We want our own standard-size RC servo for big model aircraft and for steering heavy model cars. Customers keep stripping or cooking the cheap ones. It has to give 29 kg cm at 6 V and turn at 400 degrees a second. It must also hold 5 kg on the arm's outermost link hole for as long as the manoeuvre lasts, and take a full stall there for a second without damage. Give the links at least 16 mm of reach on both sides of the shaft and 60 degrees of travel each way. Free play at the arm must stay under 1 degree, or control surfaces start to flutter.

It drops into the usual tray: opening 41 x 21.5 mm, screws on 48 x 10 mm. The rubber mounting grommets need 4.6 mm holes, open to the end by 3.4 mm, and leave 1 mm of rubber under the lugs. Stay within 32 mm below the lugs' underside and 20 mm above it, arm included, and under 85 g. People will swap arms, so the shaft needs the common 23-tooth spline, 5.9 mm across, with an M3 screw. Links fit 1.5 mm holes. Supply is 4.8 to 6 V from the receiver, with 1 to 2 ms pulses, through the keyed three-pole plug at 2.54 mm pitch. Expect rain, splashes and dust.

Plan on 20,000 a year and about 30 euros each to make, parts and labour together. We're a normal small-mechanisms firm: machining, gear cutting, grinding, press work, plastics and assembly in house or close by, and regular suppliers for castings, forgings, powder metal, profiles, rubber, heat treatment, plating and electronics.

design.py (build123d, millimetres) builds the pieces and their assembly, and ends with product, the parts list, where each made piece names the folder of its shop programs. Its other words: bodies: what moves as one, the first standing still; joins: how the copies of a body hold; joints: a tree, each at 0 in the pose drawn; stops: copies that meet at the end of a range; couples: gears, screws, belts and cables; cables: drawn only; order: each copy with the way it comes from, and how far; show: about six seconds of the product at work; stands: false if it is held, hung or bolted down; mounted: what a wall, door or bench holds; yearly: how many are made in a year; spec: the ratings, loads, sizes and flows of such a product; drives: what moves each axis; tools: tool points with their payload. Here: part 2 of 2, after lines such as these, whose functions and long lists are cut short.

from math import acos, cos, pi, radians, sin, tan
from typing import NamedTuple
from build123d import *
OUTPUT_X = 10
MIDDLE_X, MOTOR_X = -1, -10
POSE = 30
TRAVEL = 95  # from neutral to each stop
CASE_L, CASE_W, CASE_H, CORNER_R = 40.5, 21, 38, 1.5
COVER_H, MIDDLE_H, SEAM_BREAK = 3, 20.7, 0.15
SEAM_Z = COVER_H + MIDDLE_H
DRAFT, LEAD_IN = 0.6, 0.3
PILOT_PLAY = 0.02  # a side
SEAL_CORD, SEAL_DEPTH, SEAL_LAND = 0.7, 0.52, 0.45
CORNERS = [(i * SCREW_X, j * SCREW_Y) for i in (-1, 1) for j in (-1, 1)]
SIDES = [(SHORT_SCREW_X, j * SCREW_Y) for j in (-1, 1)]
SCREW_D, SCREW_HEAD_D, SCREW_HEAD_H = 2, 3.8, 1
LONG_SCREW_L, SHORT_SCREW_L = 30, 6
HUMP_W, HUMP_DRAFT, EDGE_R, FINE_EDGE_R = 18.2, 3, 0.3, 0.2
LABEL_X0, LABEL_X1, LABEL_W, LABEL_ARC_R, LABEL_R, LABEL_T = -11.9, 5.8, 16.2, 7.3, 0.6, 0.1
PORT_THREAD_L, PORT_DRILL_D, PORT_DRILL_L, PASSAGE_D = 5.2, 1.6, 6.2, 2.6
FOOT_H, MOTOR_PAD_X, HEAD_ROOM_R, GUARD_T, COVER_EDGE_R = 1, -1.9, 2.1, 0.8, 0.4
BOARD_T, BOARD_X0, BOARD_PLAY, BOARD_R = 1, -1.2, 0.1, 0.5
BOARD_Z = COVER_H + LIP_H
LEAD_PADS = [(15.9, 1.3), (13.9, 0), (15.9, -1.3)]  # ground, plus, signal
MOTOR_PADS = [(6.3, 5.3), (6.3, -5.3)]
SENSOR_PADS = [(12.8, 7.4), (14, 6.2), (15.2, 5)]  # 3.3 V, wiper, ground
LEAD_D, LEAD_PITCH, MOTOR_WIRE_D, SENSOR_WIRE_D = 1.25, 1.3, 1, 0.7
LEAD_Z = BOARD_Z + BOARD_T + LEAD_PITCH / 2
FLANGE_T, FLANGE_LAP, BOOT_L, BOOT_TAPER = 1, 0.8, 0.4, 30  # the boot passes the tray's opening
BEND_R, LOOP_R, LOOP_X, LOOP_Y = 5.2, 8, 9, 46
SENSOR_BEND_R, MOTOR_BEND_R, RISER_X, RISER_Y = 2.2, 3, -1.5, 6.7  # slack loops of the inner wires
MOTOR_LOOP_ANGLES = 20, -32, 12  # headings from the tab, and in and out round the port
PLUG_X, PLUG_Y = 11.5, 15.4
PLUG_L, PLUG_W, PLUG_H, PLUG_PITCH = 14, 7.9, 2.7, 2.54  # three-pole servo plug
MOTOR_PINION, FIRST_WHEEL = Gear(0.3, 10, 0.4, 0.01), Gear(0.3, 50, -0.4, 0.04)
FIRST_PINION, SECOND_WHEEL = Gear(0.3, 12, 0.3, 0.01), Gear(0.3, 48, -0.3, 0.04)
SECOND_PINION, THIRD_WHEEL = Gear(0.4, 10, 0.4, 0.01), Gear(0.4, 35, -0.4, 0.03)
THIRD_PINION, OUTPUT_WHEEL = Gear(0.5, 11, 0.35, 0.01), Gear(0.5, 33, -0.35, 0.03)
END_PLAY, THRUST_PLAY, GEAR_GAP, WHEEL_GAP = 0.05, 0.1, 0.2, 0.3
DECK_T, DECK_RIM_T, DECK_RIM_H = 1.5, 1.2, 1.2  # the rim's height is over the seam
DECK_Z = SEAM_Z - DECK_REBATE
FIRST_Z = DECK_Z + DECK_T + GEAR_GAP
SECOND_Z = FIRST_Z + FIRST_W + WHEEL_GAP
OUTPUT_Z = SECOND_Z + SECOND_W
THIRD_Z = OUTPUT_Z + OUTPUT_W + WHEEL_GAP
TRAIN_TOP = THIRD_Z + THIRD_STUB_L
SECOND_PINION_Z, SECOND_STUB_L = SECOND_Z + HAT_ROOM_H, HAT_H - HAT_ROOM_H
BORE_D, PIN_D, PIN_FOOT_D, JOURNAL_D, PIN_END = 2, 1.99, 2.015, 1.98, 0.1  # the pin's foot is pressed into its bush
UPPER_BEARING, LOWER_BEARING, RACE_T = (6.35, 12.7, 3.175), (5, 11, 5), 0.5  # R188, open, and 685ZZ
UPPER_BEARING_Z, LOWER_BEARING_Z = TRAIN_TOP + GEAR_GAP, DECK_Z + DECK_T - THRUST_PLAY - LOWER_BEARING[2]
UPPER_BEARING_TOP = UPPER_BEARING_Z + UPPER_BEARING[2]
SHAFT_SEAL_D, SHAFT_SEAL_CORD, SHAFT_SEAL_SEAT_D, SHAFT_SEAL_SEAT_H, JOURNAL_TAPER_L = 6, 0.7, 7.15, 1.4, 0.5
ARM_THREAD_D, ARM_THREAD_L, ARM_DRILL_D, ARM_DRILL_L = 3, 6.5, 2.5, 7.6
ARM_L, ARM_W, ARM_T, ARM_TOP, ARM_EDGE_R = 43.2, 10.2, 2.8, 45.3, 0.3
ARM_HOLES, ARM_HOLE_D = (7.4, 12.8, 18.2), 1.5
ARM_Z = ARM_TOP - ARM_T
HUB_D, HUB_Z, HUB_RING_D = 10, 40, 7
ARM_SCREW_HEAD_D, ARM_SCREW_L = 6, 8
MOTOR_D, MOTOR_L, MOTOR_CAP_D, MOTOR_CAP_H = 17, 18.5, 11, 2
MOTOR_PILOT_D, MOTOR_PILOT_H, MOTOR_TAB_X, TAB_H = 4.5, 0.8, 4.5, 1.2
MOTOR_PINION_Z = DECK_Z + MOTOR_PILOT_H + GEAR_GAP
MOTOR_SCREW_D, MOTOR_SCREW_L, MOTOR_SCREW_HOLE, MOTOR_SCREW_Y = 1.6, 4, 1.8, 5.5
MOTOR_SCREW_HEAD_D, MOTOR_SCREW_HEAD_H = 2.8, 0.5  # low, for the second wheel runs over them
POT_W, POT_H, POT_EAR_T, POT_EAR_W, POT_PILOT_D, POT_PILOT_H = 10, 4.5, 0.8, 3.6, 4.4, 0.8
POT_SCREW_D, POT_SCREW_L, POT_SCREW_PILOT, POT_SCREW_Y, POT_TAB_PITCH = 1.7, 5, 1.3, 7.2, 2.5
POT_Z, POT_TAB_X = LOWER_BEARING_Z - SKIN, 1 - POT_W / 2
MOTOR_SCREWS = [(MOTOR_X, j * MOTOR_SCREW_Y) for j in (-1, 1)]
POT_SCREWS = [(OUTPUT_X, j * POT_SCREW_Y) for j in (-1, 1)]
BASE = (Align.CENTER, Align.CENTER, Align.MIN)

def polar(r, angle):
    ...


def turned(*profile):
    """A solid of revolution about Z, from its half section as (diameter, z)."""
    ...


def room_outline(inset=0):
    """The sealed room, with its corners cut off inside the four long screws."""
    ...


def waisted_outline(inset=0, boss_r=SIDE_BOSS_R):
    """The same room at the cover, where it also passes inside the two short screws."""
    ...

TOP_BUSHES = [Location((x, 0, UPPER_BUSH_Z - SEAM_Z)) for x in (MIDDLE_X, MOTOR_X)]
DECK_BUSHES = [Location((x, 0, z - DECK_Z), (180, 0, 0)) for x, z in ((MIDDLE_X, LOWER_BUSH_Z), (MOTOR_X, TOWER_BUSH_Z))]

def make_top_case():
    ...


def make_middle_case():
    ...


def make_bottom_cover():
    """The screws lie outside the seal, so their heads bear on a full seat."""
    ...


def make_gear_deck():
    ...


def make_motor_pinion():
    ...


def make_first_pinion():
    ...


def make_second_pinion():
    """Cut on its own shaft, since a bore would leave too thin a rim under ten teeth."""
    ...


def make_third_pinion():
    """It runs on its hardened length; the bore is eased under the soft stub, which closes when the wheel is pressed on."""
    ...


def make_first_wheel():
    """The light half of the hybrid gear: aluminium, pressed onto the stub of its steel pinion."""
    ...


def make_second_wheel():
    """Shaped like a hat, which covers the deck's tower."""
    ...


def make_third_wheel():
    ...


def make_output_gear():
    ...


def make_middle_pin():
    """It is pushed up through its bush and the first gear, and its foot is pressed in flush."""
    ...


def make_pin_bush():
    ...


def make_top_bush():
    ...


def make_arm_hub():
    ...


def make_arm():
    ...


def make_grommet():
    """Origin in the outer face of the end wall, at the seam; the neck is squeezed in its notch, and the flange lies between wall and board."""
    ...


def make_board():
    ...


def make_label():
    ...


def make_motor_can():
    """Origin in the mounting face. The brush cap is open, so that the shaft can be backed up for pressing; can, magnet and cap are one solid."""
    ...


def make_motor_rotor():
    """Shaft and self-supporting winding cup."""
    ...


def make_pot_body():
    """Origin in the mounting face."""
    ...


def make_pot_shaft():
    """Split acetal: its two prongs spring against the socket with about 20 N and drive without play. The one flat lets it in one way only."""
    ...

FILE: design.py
def inner_ring(bore, outside, width):
    with BuildPart() as ring:
        Cylinder(bore / 2 + RACE_T, width, align=BASE)
        Cylinder(bore / 2, width, align=BASE, mode=Mode.SUBTRACT)
    return ring.part


def outer_ring(bore, outside, width):
    gap_d, race_d, back = bore + 2 * RACE_T + END_PLAY, outside - 2 * RACE_T, 0.15
    with BuildPart() as ring:
        add(turned((gap_d, back), (race_d, back), (race_d, 0), (outside - back, 0), (outside, back), (outside, width - back), (outside - back, width), (race_d, width),
                   (race_d, width - back), (gap_d, width - back)))
    return ring.part


def cross_recess(span, depth):
    """A Phillips recess, from z = 0 down."""
    with BuildPart() as recess:
        with BuildSketch():
            Rectangle(span, span / 4)
            Rectangle(span / 4, span)
            Rectangle(span / 2, span / 2, rotation=45)
        extrude(amount=-depth)
        add(turned((0, 0), (span, 0), (span / 3, -depth), (0, -depth)), mode=Mode.INTERSECT)
    return recess.part


def case_screw(length):
    """M2 with a low cheese head; origin under the head."""
    with BuildPart() as screw:
        Cylinder(SCREW_HEAD_D / 2, SCREW_HEAD_H, align=BASE)
        fillet(screw.edges().group_by(Axis.Z)[-1], EDGE_R)
        add(turned((0, 0), (SCREW_D, 0), (SCREW_D, LEAD_IN - length), (SCREW_D - 2 * LEAD_IN, -length), (0, -length)))
        with Locations((0, 0, SCREW_HEAD_H)):
            add(cross_recess(SCREW_D, SCREW_HEAD_H - FINE_EDGE_R), mode=Mode.SUBTRACT)
    return screw.part


def pan_screw(d, length, head_d, head_h):
    with BuildPart() as screw:
        Cylinder(head_d / 2, head_h, align=BASE)
        fillet(screw.edges().group_by(Axis.Z)[-1], head_h / 2)
        add(turned((0, 0), (d, 0), (d, PIN_END - length), (d - 2 * PIN_END, -length), (0, -length)))
        with Locations((0, 0, head_h)):
            add(cross_recess(d, head_h * 0.7), mode=Mode.SUBTRACT)
    return screw.part


def make_arm_screw():
    """Countersunk M3; origin in the face of the head."""
    sink = (ARM_SCREW_HEAD_D - ARM_THREAD_D) / 2
    with BuildPart() as screw:
        add(turned((0, 0), (ARM_SCREW_HEAD_D, 0), (ARM_THREAD_D, -sink), (ARM_THREAD_D, LEAD_IN - ARM_SCREW_L), (ARM_THREAD_D - 2 * LEAD_IN, -ARM_SCREW_L), (0, -ARM_SCREW_L)))
        add(cross_recess(3.4, 1.7), mode=Mode.SUBTRACT)
    return screw.part


def o_ring(bore, cord):
    with BuildPart() as ring:
        Torus((bore + cord) / 2, cord / 2)
    return ring.part


def laid_ring(path):
    """An O-ring as it lies stretched along a path."""
    wire = path.wire()
    with BuildPart() as seal:
        with BuildSketch(Plane(wire @ 0, z_dir=wire % 0)):
            Circle(SEAL_CORD / 2)
        sweep(path=wire)
    return seal.part


def make_case_seal():
    """30.5 x 0.7, stretched by 3% round the deck's rim."""
    return laid_ring(room_outline(PILOT_PLAY - SEAL_CORD / 2))


def make_cover_seal():
    """33 x 0.7, stretched by 2% round the cover's lip."""
    return laid_ring(waisted_outline(PILOT_PLAY - SEAL_CORD / 2))


def make_plug():
    """The lead enters at y = 0; two bevelled edges key it."""
    with BuildPart() as plug:
        Box(PLUG_W, PLUG_L, PLUG_H, align=(Align.CENTER, Align.MIN, Align.MIN))
        chamfer(plug.edges().filter_by(Axis.Y).group_by(Axis.Z)[-1], 0.6)
        with Locations(*[(k * PLUG_PITCH, PLUG_L, PLUG_H / 2) for k in (-1, 0, 1)]):
            Box(1, PLUG_L, 1, mode=Mode.SUBTRACT)
        with Locations(*[(k * PLUG_PITCH, PLUG_L * 0.7, PLUG_H) for k in (-1, 0, 1)]):
            Box(1.3, 3, 1, mode=Mode.SUBTRACT)
    return plug.part


def meshed(gear, mate, mate_angle, toward):
    """The angle at which a gear meshes with its mate, from whose axis it lies in the direction toward."""
    return (toward + 180 + 180 / gear.teeth - (mate_angle - toward) * mate.teeth / gear.teeth) % 360


THIRD_ANGLE = meshed(THIRD_PINION, OUTPUT_WHEEL, POSE, 180)
SECOND_ANGLE = meshed(SECOND_PINION, THIRD_WHEEL, THIRD_ANGLE, 180)
FIRST_ANGLE = meshed(FIRST_PINION, SECOND_WHEEL, SECOND_ANGLE, 0)
ROTOR_ANGLE = meshed(MOTOR_PINION, FIRST_WHEEL, FIRST_ANGLE, 180)
BOOT_X = CASE_L / 2 + BOOT_L


def on_output(z):
    return Location((OUTPUT_X, 0, z), POSE)


def from_below(x, y, z):
    return Location((x, y, z), (180, 0, 0))


def lead_wire(k, finish):
    """One core of the flat lead, k pitches left of the middle one: from its pad through the grommet, round a loop on the floor, into the plug."""
    (pad_x, pad_y), side, low = LEAD_PADS[1 - k], k * LEAD_PITCH, LEAD_D / 2
    right, left, near, far = BOOT_X + BEND_R - side, LOOP_X - LOOP_R + side, PLUG_Y + LOOP_R, LOOP_Y - LOOP_R
    way = [((pad_x, pad_y, LEAD_Z), (1, 0, 0)), ((CASE_L / 2, side, LEAD_Z), (1, 0, 0)), ((BOOT_X, side, LEAD_Z), (1, 0, 0)), ((right, BEND_R, LEAD_Z), (0, 1, 0)),
           ((right, far, low), (0, 1, 0)), ((BOOT_X + BEND_R - LOOP_R, LOOP_Y - side, low), (-1, 0, 0)), ((LOOP_X, LOOP_Y - side, low), (-1, 0, 0)),
           ((left, far, low), (0, -1, 0)), ((left, near, low), (0, -1, 0)), ((LOOP_X, PLUG_Y + side, PLUG_H / 2), (1, 0, 0)), ((PLUG_X, PLUG_Y + side, PLUG_H / 2), (1, 0, 0))]
    return {"d": LEAD_D, "finish": finish, "through": [["case", list(at), list(heading)] for at, heading in way]}


def inner_wire(d, finish, way):
    return {"d": d, "finish": finish, "through": [["case", list(at), list(heading)] for at, heading in way]}


def motor_wire(pad, finish):
    """It rises beside the board and loops over to its pad, so that the board can be lifted out for soldering."""
    (x, y), side, bend = pad, pad[1] / abs(pad[1]), MOTOR_BEND_R
    tab_z, loop_z = DECK_Z - MOTOR_L - TAB_H / 2, POT_Z - POT_H - TAB_H
    low, inward, outward = (Vector(polar(1, radians(side * angle))) for angle in MOTOR_LOOP_ANGLES)
    riser = Vector(RISER_X, side * RISER_Y)
    way = [((MOTOR_X + MOTOR_TAB_X + 0.15, y, tab_z), low), (riser + (0, 0, tab_z) - low * bend, low), (riser + (0, 0, tab_z + bend), UP), (riser + (0, 0, loop_z - bend), UP),
           (riser + (0, 0, loop_z) + inward * bend, inward), (Vector(x, y, loop_z) - outward * bend, outward), ((x, y, loop_z - bend), DOWN), ((x, y, BOARD_Z + BOARD_T), DOWN)]
    return inner_wire(MOTOR_WIRE_D, finish, way)


def sensor_wire(k, finish):
    """It runs toward the motor and doubles back, with the same slack."""
    (x, y), tab_x, tab_y = SENSOR_PADS[1 - k], OUTPUT_X + POT_TAB_X - 0.15, k * POT_TAB_PITCH
    high, turn_x = POT_Z - POT_H - TAB_H / 2, tab_x - SENSOR_BEND_R
    low, slant = high - 2 * SENSOR_BEND_R, SENSOR_BEND_R * sin(pi / 4)
    way = [((tab_x, tab_y, high), (-1, 0, 0)), ((turn_x, tab_y, high), (-1, 0, 0)), ((turn_x - SENSOR_BEND_R, tab_y, high - SENSOR_BEND_R), DOWN), ((turn_x, tab_y, low), (1, 0, 0)),
           ((tab_x, tab_y, low), (1, 0, 0)), ((x - slant, y - slant, low), (1, 1, 0)), ((x, y, low - SENSOR_BEND_R), DOWN), ((x, y, BOARD_Z + BOARD_T), DOWN)]
    return inner_wire(SENSOR_WIRE_D, finish, way)


if __name__ == "__main__":
    pin_bush, top_bush = make_pin_bush(), make_top_bush()
    long_screw, short_screw = case_screw(LONG_SCREW_L), case_screw(SHORT_SCREW_L)
    motor_screw, pot_screw = pan_screw(MOTOR_SCREW_D, MOTOR_SCREW_L, MOTOR_SCREW_HEAD_D, MOTOR_SCREW_HEAD_H), pan_screw(POT_SCREW_D, POT_SCREW_L, 3.2, 1.4)
    assembly = Compound(children=[
        Location((0, 0, COVER_H)) * make_middle_case(),  # Middle case-1
        Location((0, 0, SEAM_Z)) * make_top_case(),  # Top case-1
        Location((0, 0, 0)) * make_bottom_cover(),  # Bottom cover-1
        Location((0, 0, DECK_Z)) * make_gear_deck(),  # Gear deck-1
        Location((0, 0, CASE_H - LABEL_T)) * make_label(),  # Label-1
        *[Pos(0, 0, DECK_Z) * place * pin_bush for place in DECK_BUSHES],  # Pin bush
        *[Pos(0, 0, SEAM_Z) * place * top_bush for place in TOP_BUSHES],  # Top bush
        Location((MIDDLE_X, 0, DECK_Z)) * make_middle_pin(),  # Middle pin-1
        Location((MOTOR_X, 0, DECK_Z)) * make_motor_can(),  # Motor can-1
        Location((MOTOR_X, 0, DECK_Z), ROTOR_ANGLE) * make_motor_rotor(),  # Motor rotor-1
        Location((MOTOR_X, 0, MOTOR_PINION_Z), ROTOR_ANGLE) * make_motor_pinion(),  # Motor pinion-1
        *[Location((x, y, DECK_Z + DECK_T)) * motor_screw for x, y in MOTOR_SCREWS],  # Motor screw
        Location((MIDDLE_X, 0, FIRST_Z), FIRST_ANGLE) * make_first_pinion(),  # First pinion-1
        Location((MIDDLE_X, 0, FIRST_Z), FIRST_ANGLE) * make_first_wheel(),  # First wheel-1
        Location((MOTOR_X, 0, SECOND_PINION_Z), SECOND_ANGLE) * make_second_pinion(),  # Second pinion-1
        Location((MOTOR_X, 0, SECOND_Z), SECOND_ANGLE) * make_second_wheel(),  # Second wheel-1
        Location((MIDDLE_X, 0, TRAIN_TOP), THIRD_ANGLE) * Rot(180, 0, 0) * make_third_pinion(),  # Third pinion-1
        Location((MIDDLE_X, 0, THIRD_Z), THIRD_ANGLE) * make_third_wheel(),  # Third wheel-1
        on_output(OUTPUT_Z) * make_output_gear(),  # Output gear-1
        on_output(LOWER_BEARING_Z) * inner_ring(*LOWER_BEARING),  # Lower bearing inner ring-1
        on_output(LOWER_BEARING_Z) * outer_ring(*LOWER_BEARING),  # Lower bearing outer ring-1
        on_output(UPPER_BEARING_Z) * inner_ring(*UPPER_BEARING),  # Upper bearing inner ring-1
        on_output(UPPER_BEARING_Z) * outer_ring(*UPPER_BEARING),  # Upper bearing outer ring-1
        on_output(UPPER_BEARING_TOP + SHAFT_SEAL_SEAT_H - SHAFT_SEAL_CORD / 2) * o_ring(SHAFT_SEAL_D, SHAFT_SEAL_CORD),  # Shaft seal-1
        on_output(HUB_Z) * make_arm_hub(),  # Arm hub-1
        on_output(ARM_Z) * make_arm(),  # Arm-1
        on_output(ARM_TOP) * Rot(0, 0, -15) * make_arm_screw(),  # Arm screw-1
        Location((OUTPUT_X, 0, POT_Z)) * make_pot_body(),  # Potentiometer body-1
        on_output(POT_Z) * make_pot_shaft(),  # Potentiometer shaft-1
        *[from_below(x, y, POT_Z - POT_EAR_T) * pot_screw for x, y in POT_SCREWS],  # Potentiometer screw
        Location((0, 0, BOARD_Z)) * make_board(),  # Board-1
        Location((CASE_L / 2, 0, COVER_H)) * make_grommet(),  # Grommet-1
        Location((0, 0, SEAM_Z + SEAL_DEPTH / 2)) * make_case_seal(),  # Case seal-1
        Location((0, 0, COVER_H - SEAL_DEPTH / 2)) * make_cover_seal(),  # Cover seal-1
        *[from_below(x, y, FOOT_H) * long_screw for x, y in CORNERS],  # Long case screw
        *[from_below(x, y, FOOT_H) * short_screw for x, y in SIDES],  # Short case screw
        Location((PLUG_X, PLUG_Y, 0), -90) * make_plug(),  # Plug-1
    ])

UP, DOWN = [0, 0, 1], [0, 0, -1]
STALL = 2.84  # N m at 6 V
OUTER_HOLE = [OUTPUT_X - ARM_HOLES[-1] * sin(radians(POSE)), ARM_HOLES[-1] * cos(radians(POSE)), ARM_TOP]
MOTOR = "coreless DC motor 17 x 20.5, 6 V, 14500 rpm, stall 19 mNm at 4.9 A, 1.5 mm shaft with a flat"
POTENTIOMETER = "sealed rotary potentiometer 10 mm, 5 kohm, 220 degrees, split 3 mm plastic shaft with a flat"
STEEL, NYLON, CASE_BLACK = "case-hardening steel 16MnCr5", "PA6-GF30", "#24272b plastic"


def made(folder, material, finish):
    return {"folder": folder, "material": material, "finish": finish}


def bought(name, material, finish, grams, **more):
    return {"bought": name, "material": material, "finish": finish, "grams": grams, **more}


def thread(d, pitch, z0, z1, male=True, y=0):
    return {"male": male, "d": d, "pitch": pitch, "from": [0, y, z0], "to": [0, y, z1]}


def copies(name, count, first=1):
    return [f"{name}-{k}" for k in range(first, first + count)]


def put(names, way=None, travel=20, **more):
    step = {"put": [names] if isinstance(names, str) else names, **more}
    return {**step, "from": way, "travel": travel} if way else step


def hinge(name, moves, x, z, **more):
    return {"name": name, "type": "hinge", "on": "case", "moves": moves, "at": [x, 0, z], "axis": UP, **more}


def stage(follows, drive, wheel, pinion, between):
    return {"follows": follows, "drive": drive, "ratio": -wheel.teeth / pinion.teeth, "between": between}


product = {
    "name": "Standard-size digital servo, 29 kg cm",
    "yearly": 20000,
    "pieces": {
        "Top case": made("top_case", NYLON, CASE_BLACK),
        "Middle case": {**made("middle_case", "aluminium 6063-T6", "#2c2f2e anodised aluminium"), "threads": [
            {"male": False, "d": SCREW_D, "pitch": 0.4, "from": [x, y, 0], "to": [x, y, PORT_THREAD_L]} for x, y in SIDES]},
        "Bottom cover": made("bottom_cover", NYLON, CASE_BLACK),
        "Gear deck": made("gear_deck", NYLON, CASE_BLACK),
        "Label": made("label", "PET", "#6e6030 plastic"),
        "Pin bush": made("pin_bush", "brass C360", "brass"),
        "Top bush": made("top_bush", "brass C360", "brass"),
        "Middle pin": made("middle_pin", "bearing steel 100Cr6", "steel"),
        "Motor pinion": made("motor_pinion", "brass C360", "brass"),
        "First pinion": made("first_pinion", STEEL, "steel"),
        "First wheel": made("first_wheel", "aluminium 7075-T6", "aluminium"),
        "Second pinion": made("second_pinion", STEEL, "steel"),
        "Second wheel": made("second_wheel", STEEL, "steel"),
        "Third pinion": made("third_pinion", STEEL, "steel"),
        "Third wheel": made("third_wheel", STEEL, "steel"),
        "Output gear": made("output_gear", STEEL, "steel"),
        "Arm hub": made("arm_hub", "aluminium 7075-T6", "#d4a53c anodised aluminium"),
        "Arm": made("arm", NYLON, "#1f2123 plastic"),
        "Grommet": made("grommet", "rubber NBR", "black rubber"),
        "Board": made("board", "FR4", "green plastic"),
        "Motor can": bought(MOTOR, "steel", "zinc steel", 17, threads=[thread(MOTOR_SCREW_D, 0.35, 0, 1 - MOTOR_SCREW_L, False, y) for _, y in MOTOR_SCREWS]),
        "Motor rotor": bought(MOTOR, "copper", "copper", 3),
        "Potentiometer body": bought(POTENTIOMETER, "PBT-GF30", "dark grey plastic", 0.9),
        "Potentiometer shaft": bought(POTENTIOMETER, "acetal (POM)", "white plastic", 0.06),
        "Upper bearing inner ring": bought("ball bearing R188 6.35x12.7x3.175", "steel", "steel", 0.3),
        "Upper bearing outer ring": bought("ball bearing R188 6.35x12.7x3.175", "steel", "steel", 1.3),
        "Lower bearing inner ring": bought("ball bearing 685ZZ 5x11x5", "steel", "steel", 0.35),
        "Lower bearing outer ring": bought("ball bearing 685ZZ 5x11x5", "steel", "steel", 1.55),
        "Long case screw": bought("thread-forming screw M2x30, low cheese head, cross recess", "steel", "blackened steel", 0.75, threads=[thread(SCREW_D, -0.4, 8 - LONG_SCREW_L, -LONG_SCREW_L)]),
        "Short case screw": bought("machine screw M2x6, low cheese head, cross recess", "steel", "blackened steel", 0.2, threads=[thread(SCREW_D, 0.4, -1, -SHORT_SCREW_L)]),
        "Arm screw": bought("countersunk screw JIS B 1111 M3x8, cross recess", "steel", "blackened steel", 0.45, threads=[thread(ARM_THREAD_D, 0.5, -1.5, -ARM_SCREW_L)]),
        "Motor screw": bought("precision screw JCIS 10-70 type 2 M1.6x4, low pan head, cross recess", "steel", "zinc steel", 0.07, threads=[thread(MOTOR_SCREW_D, 0.35, -0.7, -MOTOR_SCREW_L)]),
        "Potentiometer screw": {"bought": "TAPPING 1.7x5"},
        "Case seal": bought("O-ring 30.5x0.7 NBR", "rubber NBR", "black rubber", 0.05),
        "Cover seal": bought("O-ring 33x0.7 NBR", "rubber NBR", "black rubber", 0.05),
        "Shaft seal": {"bought": "ORING 6x0.7"},
        "Plug": bought("servo plug, keyed, 3 sockets at 2.54 mm, 5 A peak, crimped to a 22 AWG lead", "PA6", "black plastic", 0.6),
    },
    "bodies": {
        "case": ["Middle case-1"],
        "output": ["Output gear-1", "Lower bearing inner ring-1", "Upper bearing inner ring-1", "Arm hub-1", "Arm-1", "Arm screw-1", "Potentiometer shaft-1"],
        "third gear": ["Third pinion-1", "Third wheel-1"],
        "second gear": ["Second pinion-1", "Second wheel-1"],
        "first gear": ["First pinion-1", "First wheel-1"],
        "rotor": ["Motor rotor-1", "Motor pinion-1"],
    },
    "joins": [
        *[[name, "Gear deck-1", "overmould"] for name in copies("Pin bush", 2)], *[[name, "Top case-1", "overmould"] for name in copies("Top bush", 2)],
        ["Motor pinion-1", "Motor rotor-1", "press"], ["First wheel-1", "First pinion-1", "press"],
        ["Second wheel-1", "Second pinion-1", "press"], ["Third wheel-1", "Third pinion-1", "press"],
        ["Middle pin-1", "Pin bush-1", "press"],
        # Light fits, each pressed on the outer ring alone before the shaft goes in; the shaft's shoulders keep both bearings in their seats
        ["Lower bearing outer ring-1", "Gear deck-1", "press"], ["Upper bearing outer ring-1", "Top case-1", "press"],
        ["Arm-1", "Arm hub-1", "overmould"], ["Label-1", "Top case-1", "glue"],
    ],
    "joints": [
        hinge("output", "output", OUTPUT_X, UPPER_BEARING_Z, range=[-TRAVEL - POSE, TRAVEL - POSE]),
        hinge("third gear", "third gear", MIDDLE_X, THIRD_Z),
        hinge("second gear", "second gear", MOTOR_X, THIRD_Z),
        hinge("first gear", "first gear", MIDDLE_X, SECOND_Z),
        hinge("rotor", "rotor", MOTOR_X, DECK_Z),
    ],
    "stops": [{"joint": "output", "at": way * TRAVEL - POSE, "between": ["Output gear-1", "Top case-1"]} for way in (-1, 1)],
    "couples": [
        stage("third gear", "output", OUTPUT_WHEEL, THIRD_PINION, ["Third pinion-1", "Output gear-1"]),
        stage("second gear", "third gear", THIRD_WHEEL, SECOND_PINION, ["Second pinion-1", "Third wheel-1"]),
        stage("first gear", "second gear", SECOND_WHEEL, FIRST_PINION, ["First pinion-1", "Second wheel-1"]),
        stage("rotor", "first gear", FIRST_WHEEL, MOTOR_PINION, ["Motor pinion-1", "First wheel-1"]),
    ],
    # Behind lead and bridge the motor stalls at 4.7 A and 18.1 mN m: x 210 x 75% = 2.85 N m, a third of it lasting.
    # With the train's drag it runs at 14000 rpm: / 210 = 400 degrees a second.
    "drives": [{"joint": "output", "by": ["Motor can-1", "Motor rotor-1"], "rated": 0.9, "peak": STALL, "speed": 400, "brake": False}],
    "tools": [{"on": "Arm-1", "at": OUTER_HOLE, "payload_kg": 5}],  # lasting; it stalls at 16 kg on this hole
    # Rails: 4.8 to 6 V, 5 A peak, from the receiver through the plug and the red and black cores (22 AWG) to J1; 3.3 V, 10 mA, from regulator U2.
    # Motor: 4.7 A at stall, from the H-bridge Q1 to Q4 through J2 and two wires (24 AWG).
    # When the potentiometer shows no movement after a second at over a third of full drive, U1 cuts the drive back to the lasting 1.5 A.
    # Potentiometer: 3.3 V, wiper and ground through J3 and three wires (30 AWG) to the converter of controller U1.
    # Command: pulses of 1 to 2 ms on the blue core to U1. There is no brake and no stop button: the drive stops with its supply.
    "cables": [
        lead_wire(1, "black plastic"), lead_wire(0, "#c0202c plastic"), lead_wire(-1, "#3c6cc0 plastic"),
        motor_wire(MOTOR_PADS[0], "#c0202c plastic"), motor_wire(MOTOR_PADS[1], "black plastic"),
        sensor_wire(1, "#c0202c plastic"), sensor_wire(0, "white plastic"), sensor_wire(-1, "black plastic"),
    ],
    # Motor, arm and short case screws go in with thread locker; teeth, pins and seals are greased. The case screws take 0.1 N m: 33 MPa under their heads.
    "order": [
        {"group": "first gear", "steps": [put("First pinion-1"), put("First wheel-1", DOWN)]},
        {"group": "second gear", "steps": [put("Second wheel-1"), put("Second pinion-1", UP)]},
        {"group": "third gear", "steps": [put("Third pinion-1"), put("Third wheel-1", UP)]},
        {"group": "motor", "steps": [put(["Motor can-1", "Motor rotor-1"]), put("Motor pinion-1", UP)]},
        {"group": "top case", "steps": [
            put("Top case-1"), put(copies("Top bush", 2), DOWN), put("Shaft seal-1", DOWN),
            put(["Upper bearing inner ring-1", "Upper bearing outer ring-1"], DOWN), put("Label-1", UP)]},
        {"group": "cover", "steps": [put("Bottom cover-1"), put("Cover seal-1", UP)]},
        {"group": "board", "steps": [put("Board-1"), put("Grommet-1", [1, 0, 0])]},  # the lead is drawn through the grommet and soldered on
        {"group": "arm", "steps": [put("Arm hub-1"), put("Arm-1", UP)]},
        {"group": "deck", "steps": [
            put("Gear deck-1"), put(copies("Pin bush", 2), UP), put(["Lower bearing inner ring-1", "Lower bearing outer ring-1"], UP),
            put("@first gear", path=[[2.5, 0, 0], [0, 0, 10]]), put("Middle pin-1", DOWN),
            put("@motor", DOWN), put(copies("Motor screw", 2), UP), put("Output gear-1", UP),
            # The potentiometer is pushed into the shaft's foot in plain view, with the shaft held from above
            put(["Potentiometer body-1", "Potentiometer shaft-1"], DOWN), put(copies("Potentiometer screw", 2), DOWN)]},
        put("Middle case-1"),
        put("@deck", UP, 30),
        put("@board", DOWN),  # once the five inner wires are soldered to it
        put("@cover", DOWN),
        put(copies("Short case screw", 2), DOWN),
        put("Case seal-1", UP),
        put("@second gear", UP),
        put("@third gear", UP),
        put("@top case", UP, 25),
        put(copies("Long case screw", 4), DOWN, 35),
        put("@arm", UP),
        put("Arm screw-1", UP),
        put("Plug-1", UP),  # it is crimped to the lead beforehand, and comes with grommet and board
    ],
    "show": [
        {"move": {"output": -POSE}, "seconds": 0.6},
        {"move": {"output": 60 - POSE}, "seconds": 0.8},
        {"move": {"output": -60 - POSE}, "seconds": 1.2},
        {"move": {"output": 90 - POSE}, "seconds": 1.2},
        {"move": {"output": -90 - POSE}, "seconds": 1.2},
        {"move": {"output": 0}, "seconds": 1},
    ],
    "stands": False,
    "mounted": ["Top case-1"],
    "spec": {"grams": 75, "volts": 6, "watts": 28, "loads": [
        {"joint": "output", "newton_metres": STALL},
        {"on": "Arm-1", "newtons": round(1000 * STALL / ARM_HOLES[-1]), "way": [cos(radians(POSE)), sin(radians(POSE)), 0], "at": OUTER_HOLE}]},
}
